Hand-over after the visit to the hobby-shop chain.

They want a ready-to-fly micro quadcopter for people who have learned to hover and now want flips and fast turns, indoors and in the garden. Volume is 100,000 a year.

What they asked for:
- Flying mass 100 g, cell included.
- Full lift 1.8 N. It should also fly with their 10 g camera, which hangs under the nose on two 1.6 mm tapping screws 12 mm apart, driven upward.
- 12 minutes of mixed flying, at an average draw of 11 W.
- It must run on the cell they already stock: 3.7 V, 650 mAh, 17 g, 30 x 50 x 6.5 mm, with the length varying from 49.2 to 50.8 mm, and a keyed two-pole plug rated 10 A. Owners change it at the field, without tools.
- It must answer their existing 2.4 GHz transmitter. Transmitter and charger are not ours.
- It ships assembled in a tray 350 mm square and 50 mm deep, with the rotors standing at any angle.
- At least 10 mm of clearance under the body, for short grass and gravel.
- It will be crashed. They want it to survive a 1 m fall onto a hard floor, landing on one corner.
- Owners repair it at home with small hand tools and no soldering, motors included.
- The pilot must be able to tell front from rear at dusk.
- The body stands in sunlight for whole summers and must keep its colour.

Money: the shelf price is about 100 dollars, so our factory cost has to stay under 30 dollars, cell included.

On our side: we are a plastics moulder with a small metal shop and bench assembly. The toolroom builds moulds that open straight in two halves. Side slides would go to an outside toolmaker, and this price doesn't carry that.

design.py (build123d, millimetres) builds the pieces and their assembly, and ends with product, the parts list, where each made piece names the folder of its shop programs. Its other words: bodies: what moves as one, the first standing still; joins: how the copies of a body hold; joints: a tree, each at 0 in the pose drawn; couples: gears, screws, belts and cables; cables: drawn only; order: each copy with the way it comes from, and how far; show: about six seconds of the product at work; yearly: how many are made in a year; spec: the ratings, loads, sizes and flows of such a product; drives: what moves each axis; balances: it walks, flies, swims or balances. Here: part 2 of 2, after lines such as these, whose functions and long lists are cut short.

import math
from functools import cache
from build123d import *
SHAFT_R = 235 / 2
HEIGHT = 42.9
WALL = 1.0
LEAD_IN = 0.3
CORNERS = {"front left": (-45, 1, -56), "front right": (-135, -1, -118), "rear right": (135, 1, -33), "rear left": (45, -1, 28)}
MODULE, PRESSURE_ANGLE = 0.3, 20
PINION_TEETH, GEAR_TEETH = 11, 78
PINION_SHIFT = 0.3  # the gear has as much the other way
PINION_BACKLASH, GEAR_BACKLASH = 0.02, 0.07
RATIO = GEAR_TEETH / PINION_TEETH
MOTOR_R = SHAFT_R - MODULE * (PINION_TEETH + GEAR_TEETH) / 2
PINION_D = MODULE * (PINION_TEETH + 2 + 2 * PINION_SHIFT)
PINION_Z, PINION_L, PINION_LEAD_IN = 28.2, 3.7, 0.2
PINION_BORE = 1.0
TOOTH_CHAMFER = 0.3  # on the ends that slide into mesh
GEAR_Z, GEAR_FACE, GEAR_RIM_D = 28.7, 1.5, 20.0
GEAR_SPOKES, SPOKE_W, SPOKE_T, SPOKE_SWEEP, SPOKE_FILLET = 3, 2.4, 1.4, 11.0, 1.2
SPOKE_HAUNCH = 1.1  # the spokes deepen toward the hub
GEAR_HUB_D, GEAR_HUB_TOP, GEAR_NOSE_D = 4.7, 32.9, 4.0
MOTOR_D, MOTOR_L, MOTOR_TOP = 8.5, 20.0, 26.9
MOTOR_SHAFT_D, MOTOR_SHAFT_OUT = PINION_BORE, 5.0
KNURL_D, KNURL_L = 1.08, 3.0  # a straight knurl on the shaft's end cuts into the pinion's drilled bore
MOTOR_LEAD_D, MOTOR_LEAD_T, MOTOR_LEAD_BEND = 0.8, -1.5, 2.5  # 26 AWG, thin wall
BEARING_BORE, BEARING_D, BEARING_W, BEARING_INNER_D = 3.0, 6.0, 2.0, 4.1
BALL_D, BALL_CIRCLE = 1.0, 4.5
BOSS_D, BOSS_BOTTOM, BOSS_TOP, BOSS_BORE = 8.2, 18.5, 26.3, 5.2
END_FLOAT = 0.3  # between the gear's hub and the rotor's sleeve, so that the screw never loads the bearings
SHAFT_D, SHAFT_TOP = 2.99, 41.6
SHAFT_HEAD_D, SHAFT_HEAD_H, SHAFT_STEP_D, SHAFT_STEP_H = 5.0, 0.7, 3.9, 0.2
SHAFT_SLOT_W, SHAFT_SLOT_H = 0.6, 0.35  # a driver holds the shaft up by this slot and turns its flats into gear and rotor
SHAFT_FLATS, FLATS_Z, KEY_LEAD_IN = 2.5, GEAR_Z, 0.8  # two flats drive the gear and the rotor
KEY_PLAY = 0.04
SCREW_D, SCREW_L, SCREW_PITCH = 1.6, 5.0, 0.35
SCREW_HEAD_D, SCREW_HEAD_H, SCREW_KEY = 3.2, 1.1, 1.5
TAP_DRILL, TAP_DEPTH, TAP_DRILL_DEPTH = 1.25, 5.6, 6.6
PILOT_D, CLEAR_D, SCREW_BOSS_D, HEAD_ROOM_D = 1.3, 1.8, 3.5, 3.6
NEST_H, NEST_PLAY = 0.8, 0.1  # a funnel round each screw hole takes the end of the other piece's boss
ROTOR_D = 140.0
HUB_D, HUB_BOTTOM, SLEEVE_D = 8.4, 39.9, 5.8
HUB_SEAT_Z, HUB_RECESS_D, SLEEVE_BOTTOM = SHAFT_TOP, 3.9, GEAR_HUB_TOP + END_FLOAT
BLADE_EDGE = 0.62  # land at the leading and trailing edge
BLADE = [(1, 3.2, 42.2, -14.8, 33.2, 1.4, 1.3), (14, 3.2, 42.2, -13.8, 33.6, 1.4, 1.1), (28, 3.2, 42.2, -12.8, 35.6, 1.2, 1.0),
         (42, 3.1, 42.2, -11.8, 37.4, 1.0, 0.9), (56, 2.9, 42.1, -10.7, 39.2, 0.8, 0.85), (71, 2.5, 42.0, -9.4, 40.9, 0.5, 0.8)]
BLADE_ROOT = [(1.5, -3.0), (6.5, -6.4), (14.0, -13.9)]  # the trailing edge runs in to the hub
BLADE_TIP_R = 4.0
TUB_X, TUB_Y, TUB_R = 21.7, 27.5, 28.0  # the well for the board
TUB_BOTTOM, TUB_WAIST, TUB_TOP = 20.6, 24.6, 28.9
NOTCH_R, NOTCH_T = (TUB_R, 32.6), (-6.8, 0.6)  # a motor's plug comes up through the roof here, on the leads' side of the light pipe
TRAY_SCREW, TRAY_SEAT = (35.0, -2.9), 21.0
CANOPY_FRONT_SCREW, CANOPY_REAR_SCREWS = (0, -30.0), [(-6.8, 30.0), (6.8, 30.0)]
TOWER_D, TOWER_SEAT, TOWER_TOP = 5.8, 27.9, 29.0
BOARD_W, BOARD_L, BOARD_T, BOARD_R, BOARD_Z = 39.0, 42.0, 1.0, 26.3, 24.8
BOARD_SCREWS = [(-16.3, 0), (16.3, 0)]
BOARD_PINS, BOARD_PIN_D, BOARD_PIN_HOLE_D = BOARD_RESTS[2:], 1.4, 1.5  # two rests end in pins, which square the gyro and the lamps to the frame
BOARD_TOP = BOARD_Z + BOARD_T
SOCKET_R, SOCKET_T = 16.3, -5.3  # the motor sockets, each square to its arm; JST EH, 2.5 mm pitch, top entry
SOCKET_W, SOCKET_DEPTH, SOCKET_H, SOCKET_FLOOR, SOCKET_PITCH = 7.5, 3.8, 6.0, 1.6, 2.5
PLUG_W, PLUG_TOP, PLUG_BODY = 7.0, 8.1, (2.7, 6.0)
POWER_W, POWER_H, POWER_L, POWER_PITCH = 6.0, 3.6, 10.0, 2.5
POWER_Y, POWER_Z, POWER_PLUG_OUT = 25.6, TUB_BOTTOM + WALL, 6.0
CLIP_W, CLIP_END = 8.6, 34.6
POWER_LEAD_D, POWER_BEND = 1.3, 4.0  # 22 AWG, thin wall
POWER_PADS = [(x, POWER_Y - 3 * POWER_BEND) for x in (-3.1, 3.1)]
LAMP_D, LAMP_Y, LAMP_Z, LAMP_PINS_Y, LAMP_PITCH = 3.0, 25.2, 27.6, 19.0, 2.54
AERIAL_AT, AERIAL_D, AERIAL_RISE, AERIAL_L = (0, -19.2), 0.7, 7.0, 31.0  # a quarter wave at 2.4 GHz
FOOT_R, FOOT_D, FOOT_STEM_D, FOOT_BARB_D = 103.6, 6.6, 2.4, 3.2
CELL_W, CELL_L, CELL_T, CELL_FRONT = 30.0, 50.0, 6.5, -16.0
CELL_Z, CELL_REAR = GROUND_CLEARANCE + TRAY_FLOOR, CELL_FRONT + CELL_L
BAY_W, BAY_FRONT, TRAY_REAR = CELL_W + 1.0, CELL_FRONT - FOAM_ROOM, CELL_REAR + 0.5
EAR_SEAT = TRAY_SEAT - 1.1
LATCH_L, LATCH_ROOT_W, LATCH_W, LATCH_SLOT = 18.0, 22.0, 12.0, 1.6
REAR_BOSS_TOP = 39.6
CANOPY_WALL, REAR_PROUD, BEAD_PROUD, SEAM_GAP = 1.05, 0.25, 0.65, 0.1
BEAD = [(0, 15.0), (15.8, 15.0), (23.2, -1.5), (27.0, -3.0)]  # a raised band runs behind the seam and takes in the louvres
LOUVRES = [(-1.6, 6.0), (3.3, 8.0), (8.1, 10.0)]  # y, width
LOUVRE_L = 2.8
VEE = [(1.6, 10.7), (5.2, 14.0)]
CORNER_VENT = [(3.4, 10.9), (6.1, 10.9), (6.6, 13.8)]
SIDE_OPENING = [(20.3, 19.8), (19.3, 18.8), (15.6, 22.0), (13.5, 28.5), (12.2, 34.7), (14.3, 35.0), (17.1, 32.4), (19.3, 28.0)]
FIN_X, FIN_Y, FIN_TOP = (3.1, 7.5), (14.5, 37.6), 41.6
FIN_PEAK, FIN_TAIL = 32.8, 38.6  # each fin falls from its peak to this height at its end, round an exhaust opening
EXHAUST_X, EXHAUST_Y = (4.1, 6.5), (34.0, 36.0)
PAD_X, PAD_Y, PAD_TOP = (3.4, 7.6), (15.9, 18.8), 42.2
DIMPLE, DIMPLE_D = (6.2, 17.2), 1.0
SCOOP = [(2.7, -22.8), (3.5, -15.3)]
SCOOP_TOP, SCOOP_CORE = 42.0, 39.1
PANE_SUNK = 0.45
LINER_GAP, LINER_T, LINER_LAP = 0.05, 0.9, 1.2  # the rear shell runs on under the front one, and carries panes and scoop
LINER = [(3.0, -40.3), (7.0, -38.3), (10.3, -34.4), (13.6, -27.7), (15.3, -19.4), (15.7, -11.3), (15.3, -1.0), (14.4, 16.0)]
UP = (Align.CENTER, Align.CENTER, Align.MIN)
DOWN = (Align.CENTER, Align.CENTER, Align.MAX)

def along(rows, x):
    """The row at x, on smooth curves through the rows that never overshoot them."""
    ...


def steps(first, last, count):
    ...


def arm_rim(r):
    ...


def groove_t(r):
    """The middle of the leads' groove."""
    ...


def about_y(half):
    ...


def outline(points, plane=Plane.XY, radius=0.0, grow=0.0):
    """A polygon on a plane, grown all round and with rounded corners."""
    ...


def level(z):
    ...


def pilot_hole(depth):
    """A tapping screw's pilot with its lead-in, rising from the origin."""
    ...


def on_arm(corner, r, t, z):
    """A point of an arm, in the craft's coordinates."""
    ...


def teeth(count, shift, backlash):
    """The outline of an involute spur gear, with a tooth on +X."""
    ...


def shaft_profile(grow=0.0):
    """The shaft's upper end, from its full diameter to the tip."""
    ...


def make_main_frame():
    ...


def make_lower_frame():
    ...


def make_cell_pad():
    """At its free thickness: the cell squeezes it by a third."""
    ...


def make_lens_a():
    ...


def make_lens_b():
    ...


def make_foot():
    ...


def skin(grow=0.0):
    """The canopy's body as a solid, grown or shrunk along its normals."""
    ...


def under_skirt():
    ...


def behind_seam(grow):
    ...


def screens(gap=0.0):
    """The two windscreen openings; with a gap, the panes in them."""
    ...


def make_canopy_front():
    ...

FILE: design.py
def fins(inset=0.0):
    """The two ramps on the engine cover; with an inset, the pockets that core their high ends."""
    (x0, x1), (y0, y1) = FIN_X, FIN_Y
    start = y0 + 16 * bool(inset)
    with BuildPart() as part:
        plan = [(x0, start), (x1 + 0.7 * (not inset), start), (x1, y1), (x0, y1)]
        loft([outline(plan, level(z), 0.5, flare - inset) for z, flare in ((36, 0.3), (43, -0.3))])
        side = [(y0 - 1, 34), (y1 + 1, 34), (y1 + 1, FIN_TAIL - 0.6 - 1.2 * inset), (FIN_PEAK - 0.3 * inset, FIN_TOP - inset), (y0 - 1, FIN_TOP + 0.1 - inset)]
        extrude(outline(side, Plane.YZ), 12, mode=Mode.INTERSECT)
        mirror(about=Plane.YZ)
    return part.part


def liner():
    """The rear shell's tongue under the front shell, with the two panes that rise into its openings."""
    with BuildPart() as front_shell:
        extrude(outline(about_y(LINER), level(24), grow=1), 20)
        add([behind_seam(0), screens(SEAM_GAP)], mode=Mode.SUBTRACT)
        add(skin(-CANOPY_WALL - LINER_GAP), mode=Mode.SUBTRACT)
    with BuildPart() as part:
        extrude(outline(about_y(LINER), level(25)), 18)
        add(behind_seam(-LINER_LAP), mode=Mode.SUBTRACT)
        add(skin(-PANE_SUNK), mode=Mode.INTERSECT)
        add(skin(-CANOPY_WALL - LINER_GAP - LINER_T), mode=Mode.SUBTRACT)
        add(front_shell.part, mode=Mode.SUBTRACT)
        with Locations((*CANOPY_FRONT_SCREW, TOWER_TOP)):
            Cylinder(SCREW_BOSS_D / 2 + 0.2, 12, align=UP, mode=Mode.SUBTRACT)
    return part.part


def make_canopy_rear():
    (w0, y0), (_, y1) = SCOOP
    boss_x, boss_y = CANOPY_REAR_SCREWS[1]
    with BuildPart() as bead:
        extrude(outline(about_y([(BEAD[-1][0], -10), *BEAD[::-1]]), level(27)), 17)
        add(skin(BEAD_PROUD), mode=Mode.INTERSECT)
    with BuildPart() as scoop:
        extrude(outline(about_y(SCOOP), level(36), 0.5), 8)
        extrude(outline([(y0 - 1, 38.9), (y0 + 1.6, SCOOP_TOP - 0.9), (y1 + 1, SCOOP_TOP), (y1 + 1, 45), (y0 - 1, 45)], Plane.YZ), 5, both=True, mode=Mode.SUBTRACT)
        extrude(outline(about_y([(w0 - 0.9, y0 - 1), (1.3, y0 + 4.5)]), level(40.2), 0.4), 3, mode=Mode.SUBTRACT)
        add(skin(-CANOPY_WALL - LINER_T / 2), mode=Mode.SUBTRACT)
    with BuildPart() as rib:
        tip, edge, lamp, cheek = POWER_Z + POWER_H + 0.1, TOWER_TOP + NEST_H + 0.1, LAMP_D / 2 + 0.2, POWER_W / 2 - 0.1
        extrude(outline([(boss_y - 0.42, tip), (boss_y + 0.42, tip), (boss_y + 0.56, REAR_BOSS_TOP), (boss_y - 0.56, REAR_BOSS_TOP)], Plane.YZ), boss_x, both=True)
        face = [(lamp - 0.05, edge), (lamp + 0.05, tip), (cheek - 0.1, tip), (cheek, edge), (boss_x, edge), (boss_x, REAR_BOSS_TOP)]
        extrude(outline(about_y(face), Plane.XZ), -2 * boss_y, mode=Mode.INTERSECT)
    with BuildPart() as canopy:
        add(skin(REAR_PROUD))
        add(bead.part)
        add(fins())
        for side in (1, -1):
            extrude(outline([(side * PAD_X[i], PAD_Y[k]) for i, k in ((0, 0), (1, 0), (1, 1), (0, 1))], level(39), 0.8), PAD_TOP - 39)
            with Locations((side * DIMPLE[0], DIMPLE[1], PAD_TOP)):
                Cone(DIMPLE_D / 2 - 0.2, DIMPLE_D / 2, 0.3, align=DOWN, mode=Mode.SUBTRACT)
        add(skin(REAR_PROUD - CANOPY_WALL), mode=Mode.SUBTRACT)
        add(fins(CANOPY_WALL), mode=Mode.SUBTRACT)
        add(under_skirt(), mode=Mode.SUBTRACT)
        add(behind_seam(0), mode=Mode.INTERSECT)
        add(liner())
        add(scoop.part)
        extrude(outline(about_y(SCOOP), level(SCOOP_CORE), 0.4, -1.2), -4, mode=Mode.SUBTRACT)
        # louvres, the vee behind them with its corner vents, the exhausts, and the openings inside the two hoops
        with BuildSketch(level(33)) as vents:
            for y, width in LOUVRES:
                with Locations((0, y)):
                    Trapezoid(width + 0.5, LOUVRE_L, 78, rotation=180)
            Polygon(*about_y(VEE), align=None)
            fillet(vents.vertices(), 0.5)
        extrude(amount=11, mode=Mode.SUBTRACT)
        for side in (1, -1):
            extrude(outline([(side * x, y) for x, y in SIDE_OPENING], level(32), 0.6), 10, mode=Mode.SUBTRACT)
            extrude(outline([(side * x, y) for x, y in CORNER_VENT], level(33), 0.4), 11, mode=Mode.SUBTRACT)
            extrude(outline([(side * EXHAUST_X[i], EXHAUST_Y[k]) for i, k in ((0, 0), (1, 0), (1, 1), (0, 1))], level(36), 0.4), 7, mode=Mode.SUBTRACT)
        # two screw bosses, and the rib between them, whose two prongs pass the status lamp and keep the battery's socket in its cradle
        add(rib.part)
        with Locations([(x, y, TOWER_TOP) for x, y in CANOPY_REAR_SCREWS]):
            Cone(SCREW_BOSS_D / 2, SCREW_BOSS_D / 2 + 0.1, REAR_BOSS_TOP - TOWER_TOP, align=UP)
            add(pilot_hole(SCREW_L + 2), mode=Mode.SUBTRACT)
    return canopy.part


# ---- Rotor drive
def camber_line(r, shares, side=0):
    """Points along the chord at radius r: on the camber line, or on the blade's upper (1) or lower (-1) face."""
    _, t0, z0, t1, z1, camber, thick = along(BLADE, r)
    slope = math.hypot(1, (z1 - z0) / (t1 - t0))
    points = []
    for s in shares:
        swell = math.sin(math.pi * s ** 0.7) ** 0.8 if 0 < s < 1 else 0
        half = (BLADE_EDGE + (thick - BLADE_EDGE) * swell) * slope / 2
        points.append(Vector(r, t0 + (t1 - t0) * s, z0 + (z1 - z0) * s + 4 * camber * s * (1 - s) + side * half))
    return points


@cache
def make_rotor_a():
    sections, shares = [], (0, 0.1, 0.3, 0.5, 0.75, 1)
    for r in steps(BLADE[0][0], BLADE[-1][0], 10):
        upper, lower = camber_line(r, shares, 1), camber_line(r, shares, -1)
        sections.append(Wire([Edge.make_spline(upper, parameters=list(shares)), Edge.make_line(upper[-1], lower[-1]),
                              Edge.make_spline(lower, parameters=list(shares)), Edge.make_line(lower[0], upper[0])]))
    tip, lead, trail = ROTOR_D / 2, BLADE[-1][1], BLADE[-1][3]
    with BuildPart() as blade:
        add(Solid.make_loft(sections))
        with BuildSketch(level(30)) as plan:
            with BuildLine():
                Spline(BLADE_ROOT)
                Polyline(BLADE_ROOT[-1], (BLADE_ROOT[-1][0] + 2, -16), (tip - 8, -16), (tip - 8, trail - 1.6), (tip - 0.4, trail - 0.3), (tip, -3), (tip - 0.3, lead + 0.1), (tip - 8, lead + 0.8), (tip - 8, 5), (BLADE_ROOT[0][0], 5), BLADE_ROOT[0])
            make_face()
            fillet(plan.vertices().filter_by(lambda v: tip - 1 < v.X < tip - 0.1), BLADE_TIP_R)
        extrude(amount=15, mode=Mode.INTERSECT)
    with BuildPart() as rotor:
        with PolarLocations(0, 2):
            add(blade.part)
        hub = [(0, SLEEVE_BOTTOM), (SLEEVE_D / 2 - 0.05, SLEEVE_BOTTOM), (SLEEVE_D / 2 + 0.05, HUB_BOTTOM - 0.4), (HUB_D / 2 - 0.3, HUB_BOTTOM), (HUB_D / 2, HUB_BOTTOM + 0.8),
               (HUB_D / 2, HEIGHT - 0.9), (HUB_D / 2 - 0.5, HEIGHT - 0.25), (SLEEVE_D / 2 + 0.1, HEIGHT - 0.2), (SLEEVE_D / 2 - 0.1, HEIGHT), (0, HEIGHT)]
        revolve(outline(hub, Plane.XZ), Axis.Z)
        # the keyed bore; its floor lies between the shaft's cone and the screw's head
        with BuildPart(mode=Mode.SUBTRACT):
            revolve(outline([(0, SLEEVE_BOTTOM), ((SHAFT_D + KEY_PLAY) / 2, SLEEVE_BOTTOM), *shaft_profile(KEY_PLAY / 2)], Plane.XZ), Axis.Z)
            Box(2 * SHAFT_D, SHAFT_FLATS + KEY_PLAY, HEIGHT, align=UP, mode=Mode.INTERSECT)
        with Locations((0, 0, SLEEVE_BOTTOM)):
            Cone(SHAFT_D / 2 + 0.3, SHAFT_FLATS / 2 - 0.1, 0.7, align=UP, mode=Mode.SUBTRACT)
        with Locations((0, 0, HEIGHT)):
            Hole(HUB_RECESS_D / 2, HEIGHT - HUB_SEAT_Z)
    return rotor.part


def make_rotor_b():
    with BuildPart() as rotor:
        add(make_rotor_a())
        mirror(about=Plane.XZ, mode=Mode.REPLACE)
    return rotor.part


def make_main_gear():
    nose, key, spoke_top = BOSS_TOP, FLATS_Z + END_FLOAT, GEAR_Z + (GEAR_FACE + SPOKE_T) / 2
    with BuildPart() as gear:
        with BuildSketch(level(GEAR_Z)):
            add(teeth(GEAR_TEETH, -PINION_SHIFT, GEAR_BACKLASH))
            Circle(GEAR_RIM_D / 2, mode=Mode.SUBTRACT)
        extrude(amount=GEAR_FACE)
        tip = MODULE * (GEAR_TEETH / 2 + 1 - PINION_SHIFT)
        revolve(outline([(tip - TOOTH_CHAMFER, GEAR_Z), (tip + 1, GEAR_Z), (tip + 1, GEAR_Z + TOOTH_CHAMFER + 1)], Plane.XZ), Axis.Z, mode=Mode.SUBTRACT)
        # three spokes that sweep into one another round the hub
        with BuildPart(mode=Mode.PRIVATE) as spokes:
            with BuildSketch(level(spoke_top)) as star:
                with PolarLocations(0, GEAR_SPOKES):
                    Rectangle(GEAR_RIM_D / 2 + 0.4, SPOKE_W, align=(Align.MIN, Align.CENTER))
                fillet(star.vertices().filter_by(lambda v: math.hypot(v.X, v.Y) < SPOKE_W), SPOKE_SWEEP)
                add(Face(Wire.make_circle(GEAR_RIM_D / 2 + 0.8), [Wire.make_circle(GEAR_RIM_D / 2)]))
                fillet(star.vertices().filter_by(lambda v: abs(math.hypot(v.X, v.Y) - GEAR_RIM_D / 2) < 0.01), SPOKE_FILLET)
            extrude(amount=-SPOKE_T - SPOKE_HAUNCH)
            low, rim = spoke_top - SPOKE_T, GEAR_RIM_D / 2
            under = [(GEAR_HUB_D / 2, low - SPOKE_HAUNCH), (rim - 1, low), (rim + 1, low), (rim + 1, nose), (GEAR_HUB_D / 2, nose)]
            revolve(outline(under, Plane.XZ), Axis.Z, mode=Mode.SUBTRACT)
        add(spokes.part)
        hub = [(0, nose), (GEAR_NOSE_D / 2, nose), (GEAR_HUB_D / 2, nose + 0.4), (GEAR_HUB_D / 2 + 0.03, GEAR_Z + GEAR_FACE / 2), (GEAR_HUB_D / 2 - 0.02, GEAR_HUB_TOP), (0, GEAR_HUB_TOP)]
        revolve(outline(hub, Plane.XZ), Axis.Z)
        # the bore is round below, and two ramps lead from there onto its flats
        bore, flat = (SHAFT_D + KEY_PLAY) / 2, (SHAFT_FLATS + KEY_PLAY) / 2
        with BuildPart(mode=Mode.SUBTRACT):
            extrude(outline(about_y([(bore + 0.05, nose), (bore + 0.05, key), (flat, key + KEY_LEAD_IN), (flat, GEAR_HUB_TOP)]), Plane.YZ), SHAFT_D, both=True)
            Cylinder(bore, GEAR_HUB_TOP, align=UP, mode=Mode.INTERSECT)
        with Locations((0, 0, nose)):
            Cone(SHAFT_D / 2 + 0.2, SHAFT_D / 2, LEAD_IN, align=UP, mode=Mode.SUBTRACT)
    return gear.part


def make_pinion():
    with BuildPart() as pinion:
        extrude(teeth(PINION_TEETH, PINION_SHIFT, PINION_BACKLASH), PINION_L, dir=(0, 0, 1))
        Cylinder(PINION_BORE / 2, PINION_L, align=UP, mode=Mode.SUBTRACT)
        Cone(PINION_BORE / 2 + PINION_LEAD_IN, PINION_BORE / 2, PINION_LEAD_IN, align=UP, mode=Mode.SUBTRACT)
        tip = PINION_D / 2
        revolve(outline([(tip - TOOTH_CHAMFER, PINION_L), (tip + 1, PINION_L), (tip + 1, PINION_L - TOOTH_CHAMFER - 1)], Plane.XZ), Axis.Z, mode=Mode.SUBTRACT)
    return pinion.part


def make_rotor_shaft():
    """Its head carries the rotor's lift into the lower bearing's inner ring."""
    step = BOSS_BOTTOM - SHAFT_STEP_H
    with BuildPart() as shaft:
        profile = [(0, step - SHAFT_HEAD_H), (SHAFT_HEAD_D / 2 - 0.2, step - SHAFT_HEAD_H), (SHAFT_HEAD_D / 2, step - SHAFT_HEAD_H + 0.2), (SHAFT_HEAD_D / 2, step), (SHAFT_STEP_D / 2, step),
                   (SHAFT_STEP_D / 2, BOSS_BOTTOM), (SHAFT_D / 2, BOSS_BOTTOM), *shaft_profile()]
        revolve(outline(profile, Plane.XZ), Axis.Z)
        with Locations([(0, side * (SHAFT_FLATS / 2 + 1), FLATS_Z) for side in (1, -1)]):
            Box(4, 2, SHAFT_TOP - FLATS_Z, align=UP, mode=Mode.SUBTRACT)
        with Locations((0, 0, step - SHAFT_HEAD_H)):
            Box(2 * SHAFT_HEAD_D, SHAFT_SLOT_W, SHAFT_SLOT_H, align=UP, mode=Mode.SUBTRACT)
        with Locations((0, 0, SHAFT_TOP)):
            Hole(SCREW_D / 2, TAP_DEPTH)
            Hole(TAP_DRILL / 2, TAP_DRILL_DEPTH)
    return shaft.part


# ---- Board
def board_outline(inset=0.0):
    x, y, corner = BOARD_W / 2 - inset, BOARD_L / 2 - inset, (BOARD_R - inset) * math.sqrt(2)
    return about_y([(corner - y, -y), (x, x - corner), (x, corner - x), (corner - y, y)])


def make_control_board():
    with BuildPart() as board:
        extrude(outline(board_outline()), BOARD_T)
        with Locations(BOARD_SCREWS):
            Hole(CLEAR_D / 2)
        with Locations(BOARD_PINS):
            Hole(BOARD_PIN_HOLE_D / 2)
    return board.part


# ---- Bought parts
def make_motor_can():
    with BuildPart() as can:
        Cylinder(MOTOR_D / 2, MOTOR_L - 1, align=DOWN)
        fillet(can.edges().group_by(Axis.Z)[-1], 0.4)
        Cylinder(1.5, 0.5, align=UP)
        with Locations((0, 0, 0.5)):
            Hole(MOTOR_SHAFT_D / 2 + 0.03, MOTOR_L - 1.5)
    return can.part


def make_motor_cap():
    """The white end bracket with the brushes."""
    with BuildPart() as cap:
        with Locations((0, 0, -MOTOR_L)):
            Cylinder(MOTOR_D / 2 - 0.05, 1, align=UP)
    return cap.part


def make_motor_shaft():
    with BuildPart() as shaft:
        with Locations((0, 0, MOTOR_SHAFT_OUT)):
            Cylinder(MOTOR_SHAFT_D / 2, MOTOR_SHAFT_OUT + MOTOR_L - 3, align=DOWN)
        chamfer(shaft.edges().group_by(Axis.Z)[-1], 0.1)
        with Locations((0, 0, MOTOR_SHAFT_OUT - LEAD_IN)):
            Cylinder(KNURL_D / 2, KNURL_L, align=DOWN)  # the knurl, plain at its crests
    return shaft.part


def make_bearing_outer_ring():
    with BuildPart() as ring:
        Cylinder(BEARING_D / 2, BEARING_W, align=UP)
        chamfer(ring.edges().filter_by(GeomType.CIRCLE), 0.1)
        Hole(BEARING_INNER_D / 2 + 0.04)
        with Locations((0, 0, BEARING_W / 2)):
            Torus(BALL_CIRCLE / 2, BALL_D / 2)  # the row of balls
        with Locations((0, 0, 0), (0, 0, BEARING_W)):
            Cylinder(BOSS_BORE / 2, 0.3, mode=Mode.SUBTRACT)  # an open bearing: the cage lies below the faces
    return ring.part


def make_bearing_inner_ring():
    with BuildPart() as ring:
        Cylinder(BEARING_INNER_D / 2, BEARING_W, align=UP)
        Hole(BEARING_BORE / 2)
        with Locations((0, 0, BEARING_W / 2)):
            Torus(BALL_CIRCLE / 2, BALL_D / 2 + 0.03, mode=Mode.SUBTRACT)  # the raceway
    return ring.part


def make_screw():
    """Button head 1.6 x 5 with a 1.5 mm hexagon socket: the machine screw and the tapping screw look alike."""
    with BuildPart() as screw:
        Cylinder(SCREW_HEAD_D / 2, SCREW_HEAD_H, align=UP)
        fillet(screw.edges().group_by(Axis.Z)[-1], 0.65)
        Cylinder(SCREW_D / 2, SCREW_L, align=DOWN)
        chamfer(screw.edges().group_by(Axis.Z)[0], 0.25)
        with BuildSketch(level(SCREW_HEAD_H)):
            RegularPolygon(SCREW_KEY / 2, 6, major_radius=False)
        extrude(amount=-0.8, mode=Mode.SUBTRACT)
    return screw.part


def make_battery():
    with BuildPart() as cell:
        with BuildSketch():
            RectangleRounded(CELL_W, CELL_L, 2.5)
        extrude(amount=CELL_T)
        fillet(cell.edges().filter_by(Plane.XY), 1.0)
    return cell.part

def make_motor_socket():
    """JST EH, two poles in a row along Y with pin 1 on -Y, top entry, keyed by the slot in its +X wall."""
    with BuildPart() as socket:
        Box(SOCKET_DEPTH, SOCKET_W, SOCKET_H, align=UP)
        with Locations((0, 0, SOCKET_FLOOR)):
            Box(*PLUG_BODY, SOCKET_H, align=UP, mode=Mode.SUBTRACT)
        with Locations((SOCKET_DEPTH / 2, 0, SOCKET_FLOOR)):
            Box(2, 1.4, SOCKET_H, align=UP, mode=Mode.SUBTRACT)
    return socket.part


def make_motor_plug():
    with BuildPart() as plug:
        with Locations((0, 0, SOCKET_FLOOR)):
            Box(*(size + 0.02 for size in PLUG_BODY), PLUG_TOP - SOCKET_FLOOR, align=UP)
        with Locations((0, 0, PLUG_TOP)):
            Box(SOCKET_DEPTH, PLUG_W, 0.8, align=DOWN)  # the lip that a fingernail pulls
            Box(SOCKET_DEPTH / 2, 1.2, 5, align=(Align.MIN, Align.CENTER, Align.MAX))  # the key
        chamfer(plug.edges().group_by(Axis.Z)[0], LEAD_IN)
    return plug.part


def make_battery_socket():
    """Two poles, keyed by a bevelled corner; its mouth looks along +Y."""
    with BuildPart() as socket:
        Box(POWER_W, POWER_L, POWER_H, align=(Align.CENTER, Align.MIN, Align.MIN))
        with Locations([(0, y - POWER_Y, 0) for y in (TUB_Y - WALL - 0.55, CLIP_END + 0.4)]):
            Box(POWER_W + 1.6, 0.7, POWER_H, align=UP)  # two collars locate it in the cradle
        extrude(power_key(0), 4, mode=Mode.SUBTRACT)
        extrude(power_key(LEAD_IN), LEAD_IN, taper=45, mode=Mode.SUBTRACT)
    return socket.part


def power_key(grow):
    x, low, high = POWER_W / 2 - 0.6, 0.6, POWER_H - 0.6
    return outline([(-x, low), (x, low), (x, high - 0.7), (x - 0.7, high), (-x, high)], Plane.XZ.offset(-POWER_L), grow=grow)


def make_battery_plug():
    with BuildPart() as plug:
        with Locations((0, POWER_L, 0)):
            Box(POWER_W, POWER_PLUG_OUT, POWER_H, align=(Align.CENTER, Align.MIN, Align.MIN))
        with Locations([(0, POWER_L + POWER_PLUG_OUT - back, 0) for back in (0.4, 2.0, 3.6)]):
            Box(POWER_W + 0.8, 0.8, POWER_H, align=UP)  # ribs for the fingers
        extrude(power_key(0.01), 3.9)
    return plug.part


def make_status_lamp():
    """A 3 mm LED that looks along +Y, its leads bent down to the board."""
    with BuildPart() as lamp:
        with Locations(Plane.XZ.rotated((0, 0, 180))):
            Cylinder(LAMP_D / 2, 5.2, align=UP)
            fillet(lamp.edges().group_by(Axis.Y)[-1], LAMP_D / 2 - 0.05)
            Cylinder(1.9, 1, align=UP)
        with Locations([(side * LAMP_PITCH / 2, LAMP_PINS_Y - LAMP_Y, -0.25) for side in (1, -1)]):
            Box(0.5, LAMP_Y - LAMP_PINS_Y + 0.5, 0.5, align=(Align.CENTER, Align.MIN, Align.MIN))
            Box(0.5, 0.5, 0.5, align=UP)
            Box(0.5, 0.5, LAMP_Z - BOARD_TOP - 0.25, align=DOWN)
    return lamp.part


def make_aerial():
    with BuildPart() as aerial:
        with BuildLine(Plane.YZ):
            FilletPolyline((0, 0), (0, AERIAL_RISE), (AERIAL_L - AERIAL_RISE, AERIAL_RISE + 3), radius=2.5)
        with BuildSketch():
            Circle(AERIAL_D / 2)
        sweep()
    return aerial.part


# ---- Placing
def arm_place(corner, r=0, t=0, z=0, flip=0):
    return Location(on_arm(corner, r, t, z), (flip, 0, CORNERS[corner][0]))


def rotor_place(corner, z=0):
    return Location(on_arm(corner, SHAFT_R, 0, z), (0, 0, CORNERS[corner][2]))


def pinion_place(corner):
    """Turned so that its teeth mesh with the gear's."""
    bearing, _, blades = CORNERS[corner]
    return Location(on_arm(corner, MOTOR_R, 0, PINION_Z), (0, 0, bearing - (blades - bearing - 180) * RATIO + 180 / PINION_TEETH))


def socket_place(corner):
    """On a mirrored arm the key looks inward, so that pin 1 stands in the cell's plus on all four."""
    _, hand, _ = CORNERS[corner]
    return arm_place(corner, SOCKET_R, SOCKET_T, BOARD_TOP) * Rot(0, 0, 0 if hand > 0 else 180)


FOAM_PLACE = Location((0, BAY_FRONT, CELL_Z + CELL_T / 2), (-90, 0, 0))
BEARING_LEVELS = (BOSS_BOTTOM, BOSS_TOP - BEARING_W)

if __name__ == "__main__":
    main_frame, lower_frame, cell_pad = make_main_frame(), make_lower_frame(), make_cell_pad()
    canopy_front, canopy_rear = make_canopy_front(), make_canopy_rear()
    lens_a, lens_b, foot = make_lens_a(), make_lens_b(), make_foot()
    rotor_a, rotor_b, main_gear, pinion, rotor_shaft = make_rotor_a(), make_rotor_b(), make_main_gear(), make_pinion(), make_rotor_shaft()
    motor_can, motor_cap, motor_shaft = make_motor_can(), make_motor_cap(), make_motor_shaft()
    outer_ring, inner_ring, screw = make_bearing_outer_ring(), make_bearing_inner_ring(), make_screw()
    control_board, battery, status_lamp, aerial = make_control_board(), make_battery(), make_status_lamp(), make_aerial()
    motor_socket, motor_plug, battery_socket, battery_plug = make_motor_socket(), make_motor_plug(), make_battery_socket(), make_battery_plug()
    assembly = Compound(children=[
        Location((0, 0, 0)) * main_frame,  # Main frame-1
        Location((0, 0, 0)) * lower_frame,  # Lower frame-1
        FOAM_PLACE * cell_pad,  # Cell pad-1
        Location((0, 0, 0)) * canopy_front,  # Canopy front-1
        Location((0, 0, 0)) * canopy_rear,  # Canopy rear-1
        arm_place("front left") * lens_a,  # Orange lens A-1
        arm_place("front right") * lens_b,  # Orange lens B-1
        arm_place("rear right") * lens_a,  # Clear lens A-1
        arm_place("rear left") * lens_b,  # Clear lens B-1
        *[arm_place(c, FOOT_R) * foot for c in CORNERS],  # Foot
        rotor_place("front left") * rotor_a,  # Orange rotor A-1
        rotor_place("front right") * rotor_b,  # Orange rotor B-1
        rotor_place("rear right") * rotor_a,  # Black rotor A-1
        rotor_place("rear left") * rotor_b,  # Black rotor B-1
        *[rotor_place(c) * main_gear for c in CORNERS],  # Main gear
        *[rotor_place(c) * rotor_shaft for c in CORNERS],  # Rotor shaft
        *[rotor_place(c, HUB_SEAT_Z) * screw for c in CORNERS],  # Rotor screw
        *[rotor_place(c, z) * outer_ring for c in CORNERS for z in BEARING_LEVELS],  # Bearing outer ring
        *[rotor_place(c, z) * inner_ring for c in CORNERS for z in BEARING_LEVELS],  # Bearing inner ring
        *[arm_place(c, MOTOR_R, 0, MOTOR_TOP) * motor_can for c in CORNERS],  # Motor can
        *[arm_place(c, MOTOR_R, 0, MOTOR_TOP) * motor_cap for c in CORNERS],  # Motor cap
        *[arm_place(c, MOTOR_R, 0, MOTOR_TOP) * motor_shaft for c in CORNERS],  # Motor shaft
        *[pinion_place(c) * pinion for c in CORNERS],  # Pinion
        Location((0, 0, BOARD_Z)) * control_board,  # Control board-1
        *[socket_place(c) * motor_socket for c in CORNERS],  # Motor socket
        *[socket_place(c) * motor_plug for c in ("front left", "rear right")],  # Red motor plug
        *[socket_place(c) * motor_plug for c in ("front right", "rear left")],  # Black motor plug
        Location((0, LAMP_Y, LAMP_Z)) * status_lamp,  # Status lamp-1
        Location((*AERIAL_AT, BOARD_TOP)) * aerial,  # Aerial-1
        Location((0, POWER_Y, POWER_Z)) * battery_socket,  # Battery socket-1
        Location((0, POWER_Y, POWER_Z)) * battery_plug,  # Battery plug-1
        Location((0, CELL_FRONT + CELL_L / 2, CELL_Z)) * battery,  # Battery-1
        *[Location((x, y, BOARD_TOP)) * screw for x, y in BOARD_SCREWS],  # Board screw
        *[Location((x, y, TOWER_SEAT), (180, 0, 0)) * screw for x, y in (CANOPY_FRONT_SCREW, *CANOPY_REAR_SCREWS)],  # Canopy screw
        *[arm_place(c, *TRAY_SCREW, EAR_SEAT, 180) * screw for c in CORNERS],  # Frame screw
    ])


# ---- Wiring
def bend(start, way, to, radius):
    """A cable's quarter turn from one direction into another."""
    start, way, to = Vector(start), Vector(way).normalized(), Vector(to).normalized()
    return [["frame", list(start + (way * math.sin(a) + to * (1 - math.cos(a))) * radius), list(way * math.cos(a) + to * math.sin(a))] for a in steps(0, math.pi / 2, 2)]


def motor_lead(corner, upper):
    """From the can's end round in the lens's cup, along the arm's groove, one lead above the other, up through the notch and over the well's wall to its plug."""
    def point(r, t, z, way):
        return ["frame", list(on_arm(corner, r, t, z)), list(on_arm(corner, *way).normalized())]

    def in_groove(r):
        return Vector(r, groove_t(r), arm_rim(r) + 0.15 + MOTOR_LEAD_D / 2 + lift)
    lift = upper * (MOTOR_LEAD_D + 0.02)
    turn, radius, cap = MOTOR_R - MOTOR_LEAD_BEND, MOTOR_LEAD_BEND + MOTOR_LEAD_D - lift, MOTOR_TOP - MOTOR_L
    cup = [point(turn + radius * math.cos(a), MOTOR_LEAD_T, cap - radius * math.sin(a), (-math.sin(a), 0, -math.cos(a))) for a in steps(0, math.pi, 4)]
    rise = [point(96.9 + 0.6 * lift, MOTOR_LEAD_T, 9.7 + 0.8 * lift, (-0.8, 0, 0.65)), point(92.5, MOTOR_LEAD_T - 0.2, 12.7 + lift, (-1, -0.15, 0.45))]
    groove = [point(*in_groove(r), in_groove(r - 0.5) - in_groove(r + 0.5)) for r in (88, 84, 77, 70, 61, 52, 45, 39, 35)]
    lane, top, over = NOTCH_T[0] + MOTOR_LEAD_D / 2 + 0.1 + lift, BOARD_TOP + PLUG_TOP, TUB_TOP + 1.3
    spread = SOCKET_T + (upper - 0.5) * SOCKET_PITCH - lane
    notch = [point(32.4 + 0.4 * lift, groove_t(33.5) + 0.1, 25.3 + 0.9 * lift, (-1, 0.2, 0.35)), point(29.9 + 0.8 * lift, lane, 27.6 + 0.2 * lift, (-0.55, 0.2, 0.8)),
             point(SOCKET_R + 4 * MOTOR_LEAD_BEND, lane, over, (-1, 0, 0)), point(SOCKET_R + 3 * MOTOR_LEAD_BEND, lane, over, (-1, 0, 0)),
             point(SOCKET_R + 2 * MOTOR_LEAD_BEND, lane, over + MOTOR_LEAD_BEND, (0, 0, 1))]
    loop = [point(SOCKET_R + MOTOR_LEAD_BEND * (1 + math.cos(a)), lane + spread * (1 - math.cos(a)) / 2, top + MOTOR_LEAD_BEND * math.sin(a),
                  (-math.sin(a), spread / (2 * MOTOR_LEAD_BEND) * math.sin(a), math.cos(a))) for a in steps(0, math.pi, 4)]
    return [*cup, *rise, *groove, *notch, *loop]


def battery_lead(side):
    """From the cell's end, beside the tongue, up in a loop to the plug; the loop stands a little behind the tail"""
    x = side * POWER_PITCH / 2
    cell, plug = Vector(x + LATCH_W / 2 + 2.5, CELL_REAR, CELL_Z + CELL_T / 2), Vector(x, POWER_Y + POWER_L + POWER_PLUG_OUT, POWER_Z + POWER_H / 2)
    rise = Vector(plug.X - cell.X, 0, plug.Z - cell.Z).normalized()
    return [["frame", list(cell), [0, 1, 0]], *bend((cell.X, plug.Y, cell.Z), (0, 1, 0), rise, POWER_BEND),
            *bend(plug + (Vector(0, 1, 0) - rise) * POWER_BEND, rise, (0, -1, 0), POWER_BEND)]


def pigtail(pad):
    """From the battery's socket up past the board's edge and the status lamp, and in an arch to its pad."""
    start = Vector(math.copysign(POWER_PITCH / 2, pad[0]), POWER_Y, POWER_Z + POWER_H / 2)
    lean = (pad[0] - start.X) / (2 * POWER_BEND)
    rise, ahead = Vector(lean, 0, math.sqrt(1 - lean ** 2)), Vector(0, -1, 0)
    turn = (ahead + rise) * POWER_BEND
    return [*bend(start, ahead, rise, POWER_BEND), *bend(start + turn, rise, ahead, POWER_BEND)[1:],
            *bend(start + turn * 2, ahead, (0, 0, -1), POWER_BEND)[1:], ["frame", [*pad, BOARD_TOP], [0, 0, -1]]]


ROTORS = ["Orange rotor A-1", "Orange rotor B-1", "Black rotor A-1", "Black rotor B-1"]
LENSES = ["Orange lens A-1", "Orange lens B-1", "Clear lens A-1", "Clear lens B-1"]
PLUGS = ["Red motor plug-1", "Black motor plug-1", "Red motor plug-2", "Black motor plug-2"]
NUMBERED = list(enumerate(CORNERS, 1))
MOTOR = "brushed coreless motor 8520 with 26 AWG leads, 3.7 V, 1.8 A, 46000 rpm unloaded, shaft 1 with knurled end"
BEARING = "ball bearing MR63 3 x 6 x 2"
TAPPING_SCREW = {"bought": "button head tapping screw 1.6 x 5, hexagon socket 1.5", "material": "steel", "finish": "blackened steel", "grams": 0.11,
                 "threads": [{"male": True, "d": SCREW_D, "pitch": -0.64, "from": [0, 0, 0], "to": [0, 0, -SCREW_L]}]}
ABOVE, BELOW, BEHIND = [0, 0, 1], [0, 0, -1], [0, 1, 0]


def copies(name, count=4):
    return [f"{name}-{i}" for i in range(1, count + 1)]


def plug_path(corner):
    """Out of its socket, over to the notch in the arm's roof, and down through the channel."""
    lift = SOCKET_H - SOCKET_FLOOR + 0.3
    return [[0, 0, lift], list(on_arm(corner, sum(NOTCH_R) / 2 - SOCKET_R, sum(NOTCH_T) / 2 - SOCKET_T, 0)), [0, 0, -lift - 20]]


def spin(degrees):
    return {f"{c} rotor": hand * degrees for c, (_, hand, _) in CORNERS.items()}


product = {
    "name": "LaTrax quadcopter",
    "yearly": 100000,
    "pieces": {
        "Main frame": {"folder": "main_frame", "material": "PA6-GF30", "finish": "#1b1b1d plastic"},
        "Lower frame": {"folder": "lower_frame", "material": "PA6", "finish": "#1b1b1d plastic"},
        "Cell pad": {"folder": "cell_pad", "material": "foam", "finish": "black foam"},
        "Canopy front": {"folder": "canopy_front", "material": "ASA", "finish": "#f4611a plastic"},
        "Canopy rear": {"folder": "canopy_rear", "material": "ASA", "finish": "#141416 plastic"},
        # the front lenses are tinted, and let the light through
        "Orange lens A": {"folder": "lens_a", "material": "PC", "finish": "#ff6a2a plastic"},
        "Orange lens B": {"folder": "lens_b", "material": "PC", "finish": "#ff6a2a plastic"},
        "Clear lens A": {"folder": "lens_a", "material": "PC", "finish": "clear"},
        "Clear lens B": {"folder": "lens_b", "material": "PC", "finish": "clear"},
        "Foot": {"folder": "foot", "material": "TPE", "finish": "black rubber"},
        "Orange rotor A": {"folder": "rotor_a", "material": "PA6", "finish": "#f4611a plastic"},
        "Orange rotor B": {"folder": "rotor_b", "material": "PA6", "finish": "#f4611a plastic"},
        "Black rotor A": {"folder": "rotor_a", "material": "PA6", "finish": "#141416 plastic"},
        "Black rotor B": {"folder": "rotor_b", "material": "PA6", "finish": "#141416 plastic"},
        "Main gear": {"folder": "main_gear", "material": "acetal (POM)", "finish": "#232325 plastic"},
        "Pinion": {"folder": "pinion", "material": "brass C360", "finish": "brass"},
        "Rotor shaft": {"folder": "rotor_shaft", "material": "stainless steel 304", "finish": "stainless steel",
                        "threads": [{"male": False, "d": SCREW_D, "pitch": SCREW_PITCH, "from": [0, 0, SHAFT_TOP], "to": [0, 0, SHAFT_TOP - TAP_DEPTH]}]},
        "Control board": {"folder": "control_board", "material": "FR4", "finish": "green"},
        "Motor can": {"bought": MOTOR, "material": "steel, black nickel plated", "finish": "blackened steel", "grams": 4.7},
        "Motor cap": {"bought": MOTOR, "material": "PA66", "finish": "white plastic", "grams": 0.15},
        "Motor shaft": {"bought": MOTOR, "material": "stainless steel", "finish": "steel", "grams": 0.18},
        "Bearing outer ring": {"bought": BEARING, "material": "bearing steel", "finish": "steel", "grams": 0.13},
        "Bearing inner ring": {"bought": BEARING, "material": "bearing steel", "finish": "steel", "grams": 0.07},
        "Battery": {"bought": "lithium polymer pouch cell 30 x 50 x 6.5, 3.7 V, 650 mAh, 20C, with protection board and thermistor", "material": "foil pouch, lithium polymer", "finish": "silver foil", "grams": 17},
        "Battery plug": {"bought": "keyed battery plug, 2 poles, 10 A", "material": "PA66", "finish": "red plastic", "grams": 0.25},
        "Battery socket": {"bought": "keyed battery socket, 2 poles, 10 A, for leads", "material": "PA66", "finish": "red plastic", "grams": 0.25},
        "Motor socket": {"bought": "JST EH board socket B2B-EH-A, 2 poles, 3 A", "material": "PA66", "finish": "white plastic", "grams": 0.15},
        "Red motor plug": {"bought": "JST EH plug EHR-2, 2 poles, 3 A, red", "material": "PA66", "finish": "red plastic", "grams": 0.1},
        "Black motor plug": {"bought": "JST EH plug EHR-2, 2 poles, 3 A, black", "material": "PA66", "finish": "black plastic", "grams": 0.1},
        "Status lamp": {"bought": "LED 3 mm blue, 3 V 10 mA, leads bent", "material": "epoxy", "finish": "#3aa0ff plastic", "grams": 0.12},
        "Aerial": {"bought": "insulated wire aerial 2.4 GHz, 31 mm", "material": "copper wire in pvc", "finish": "grey plastic", "grams": 0.05},
        "Rotor screw": {"bought": "button head screw M1.6 x 5, hexagon socket 1.5, with nylon locking patch", "material": "steel", "finish": "zinc steel", "grams": 0.11,
                        "threads": [{"male": True, "d": SCREW_D, "pitch": SCREW_PITCH, "from": [0, 0, 0], "to": [0, 0, -SCREW_L]}]},
        "Board screw": TAPPING_SCREW,
        "Canopy screw": TAPPING_SCREW,
        "Frame screw": TAPPING_SCREW,
    },
    "bodies": {
        "frame": ["Main frame-1"],
        **{f"{c} rotor": [ROTORS[i - 1], f"Main gear-{i}", f"Rotor shaft-{i}", f"Rotor screw-{i}", f"Bearing inner ring-{2 * i - 1}", f"Bearing inner ring-{2 * i}"] for i, c in NUMBERED},
        **{f"{c} motor": [f"Motor shaft-{i}", f"Pinion-{i}"] for i, c in NUMBERED},
    },
    "joins": [
        *[[ring, "Main frame-1", "press"] for ring in copies("Bearing outer ring", 8)],
        *[[can, "Main frame-1", "press"] for can in copies("Motor can")],
        *[[f"Pinion-{i}", f"Motor shaft-{i}", "press"] for i, _ in NUMBERED],
        *[[lens, "Main frame-1", "snap"] for lens in LENSES],
        *[[foot, lens, "snap"] for foot, lens in zip(copies("Foot"), LENSES)],
        *[[part, "Control board-1", "solder"] for part in (*copies("Motor socket"), "Status lamp-1", "Aerial-1")],
        # the plugs hold by their contacts' friction and pull out by hand
        *[[plug, socket, "press"] for plug, socket in zip(PLUGS, copies("Motor socket"))],
        ["Battery plug-1", "Battery socket-1", "press"],
        ["Battery-1", "Lower frame-1", "snap"],
        ["Cell pad-1", "Lower frame-1", "glue"],  # self-adhesive
        ["Canopy front-1", "Canopy rear-1", "glue"],  # solvent on the liner: the two are one spare part
    ],
    "joints": [{"name": f"{c} {part}", "type": "hinge", "on": "frame", "moves": f"{c} {part}", "at": list(on_arm(c, r, 0, z)), "axis": [0, 0, 1]}
               for c in CORNERS for part, r, z in (("rotor", SHAFT_R, (BOSS_BOTTOM + BOSS_TOP) / 2), ("motor", MOTOR_R, MOTOR_TOP))],
    "couples": [{"follows": f"{c} motor", "drive": f"{c} rotor", "ratio": -RATIO, "between": [f"Pinion-{i}", f"Main gear-{i}"]} for i, c in NUMBERED],
    # 0.77 mN m an ampere through 7.09 : 1 at 90 %: 8 mN m at the motor's rated 1.8 A, and 11.5 at the 2.5 A to which the controller limits each motor.
    # A rotor lifts 26 g at 3,750 rpm with 3.2 mN m and 0.8 A, and 46 g at 5,000 rpm with 5.6 mN m and 1.3 A at 3.6 V.
    "drives": [{"joint": f"{c} rotor", "by": [f"Motor can-{i}", f"Motor shaft-{i}"], "rated": 0.008, "peak": 0.0115, "speed": 5000 * 6, "brake": False} for i, c in NUMBERED],
    "balances": True,
    # Rails: VBAT, the cell's 3.7 V, 13 A allowed: 2.5 A in hover, 5.3 A at full power, 10 A while all four run up,
    #   by the battery plug and its socket's two leads to J1; pulling the plug stops all. A flat cell shows at divider R1, R2.
    #   +3V0, 250 mA from regulator U4, for the controller U1, the motion sensor U2 and the radio U3 with its aerial on J6.
    # Motors front left, front right, rear right, rear left: from VBAT by J2 to J5 (3 A; pin 1 has the red or white lead), switched by Q1 to Q4 (20 A) with freewheel diodes D1 to D4 (3 A);
    #   two leads each, under the arm. Each motor's current returns through a shunt of its own, R20 to R23 (20 milliohms), which U1 reads in every pulse:
    #   at 50 mV (2.5 A) it shortens the pulses, and if that lasts 0.3 s, as with a blocked rotor, it cuts all motors and flashes the lamps until it is armed again.
    # The arm lamps D5 to D8 on the board's corners shine outward into the light pipes and are switched by Q5, the status lamp D9 by Q6.
    "cables": [
        *[{"d": MOTOR_LEAD_D, "finish": f"{colour} plastic", "through": motor_lead(c, upper)}
          for c, (_, hand, _) in CORNERS.items() for upper, colour in enumerate(("red", "blue") if hand > 0 else ("white", "black"))],
        *[{"d": POWER_LEAD_D, "finish": f"{colour} rubber", "through": battery_lead(side)} for side, colour in ((-1, "red"), (1, "black"))],
        *[{"d": POWER_LEAD_D, "finish": f"{colour} rubber", "through": pigtail(pad)} for pad, colour in zip(POWER_PADS, ("red", "black"))],
    ],
    "order": [
        {"put": ["Main frame-1"]},
        *[{"put": [f"Bearing outer ring-{k}", f"Bearing inner ring-{k}"], "from": BELOW if k % 2 else ABOVE, "travel": 20} for k in range(1, 9)],
        *[step for i, c in NUMBERED for step in (
            {"group": f"{c} motor", "steps": [{"put": [f"Motor can-{i}", f"Motor cap-{i}", f"Motor shaft-{i}"]}, {"put": [f"Pinion-{i}"], "from": ABOVE, "travel": 8}]},
            {"put": [f"@{c} motor"], "from": BELOW, "travel": 34})],
        {"put": ["Battery socket-1"], "from": ABOVE, "travel": 14},
        {"group": "board", "steps": [{"put": ["Control board-1"]}, {"put": [*copies("Motor socket"), "Aerial-1", "Status lamp-1"], "from": ABOVE, "travel": 10}]},
        {"put": ["@board"], "from": ABOVE, "travel": 20},
        {"put": copies("Board screw", 2), "from": ABOVE, "travel": 12},
        # each plug, on its motor's leads, comes up through the notch while the channel is open; the leads are pressed into their groove, and the lens shuts it
        *[{"put": [plug], "path": plug_path(c)} for plug, c in zip(PLUGS, CORNERS)],
        *[step for i, c in NUMBERED for step in (
            {"group": f"{c} lens", "steps": [{"put": [LENSES[i - 1]]}, {"put": [f"Foot-{i}"], "from": BELOW, "travel": 6}]},
            {"put": [f"@{c} lens"], "from": BELOW, "travel": 30})],
        {"group": "canopy", "steps": [{"put": ["Canopy rear-1"]}, {"put": ["Canopy front-1"], "from": ABOVE, "travel": 26}]},
        {"put": ["@canopy"], "from": ABOVE, "travel": 26},
        {"put": copies("Canopy screw", 3), "from": BELOW, "travel": 16},
        {"group": "tray", "steps": [{"put": ["Lower frame-1"]}, {"put": ["Cell pad-1"], "path": [[0, 3, 0], [0, 0, 12]]}]},
        {"put": ["@tray"], "from": BELOW, "travel": 22},
        {"put": copies("Frame screw"), "from": BELOW, "travel": 14},
        # one corner at a time: a driver in the shaft's slot holds it up and turns it until the screw is in
        *[step for i, _ in NUMBERED for step in (
            {"put": [f"Rotor shaft-{i}"], "from": BELOW, "travel": 44}, {"put": [f"Main gear-{i}"], "from": ABOVE, "travel": 18},
            {"put": [ROTORS[i - 1]], "from": ABOVE, "travel": 12}, {"put": [f"Rotor screw-{i}"], "from": ABOVE, "travel": 10})],
        {"put": ["Battery-1"], "from": BEHIND, "travel": 58},
        {"put": ["Battery plug-1"], "from": BEHIND, "travel": 16},
    ],
    "show": [{"move": spin(360), "seconds": 1.5}, {"light": True, "seconds": 0.5}, {"move": spin(2160), "seconds": 2.5, "steady": True},
             {"move": {name: turned + (1440 if turned > 0 else -720) for name, turned in spin(2160).items()}, "seconds": 1.5, "steady": True}],
    "spec": {"grams": 100, "volts": 3.7, "watts": 11, "run_hours": 0.2, "size": [None, None, HEIGHT],
             "loads": [{"on": rotor, "newtons": 0.45, "way": ABOVE, "at": list(on_arm(c, SHAFT_R, 0, HUB_SEAT_Z))} for rotor, c in zip(ROTORS, CORNERS)]},
}
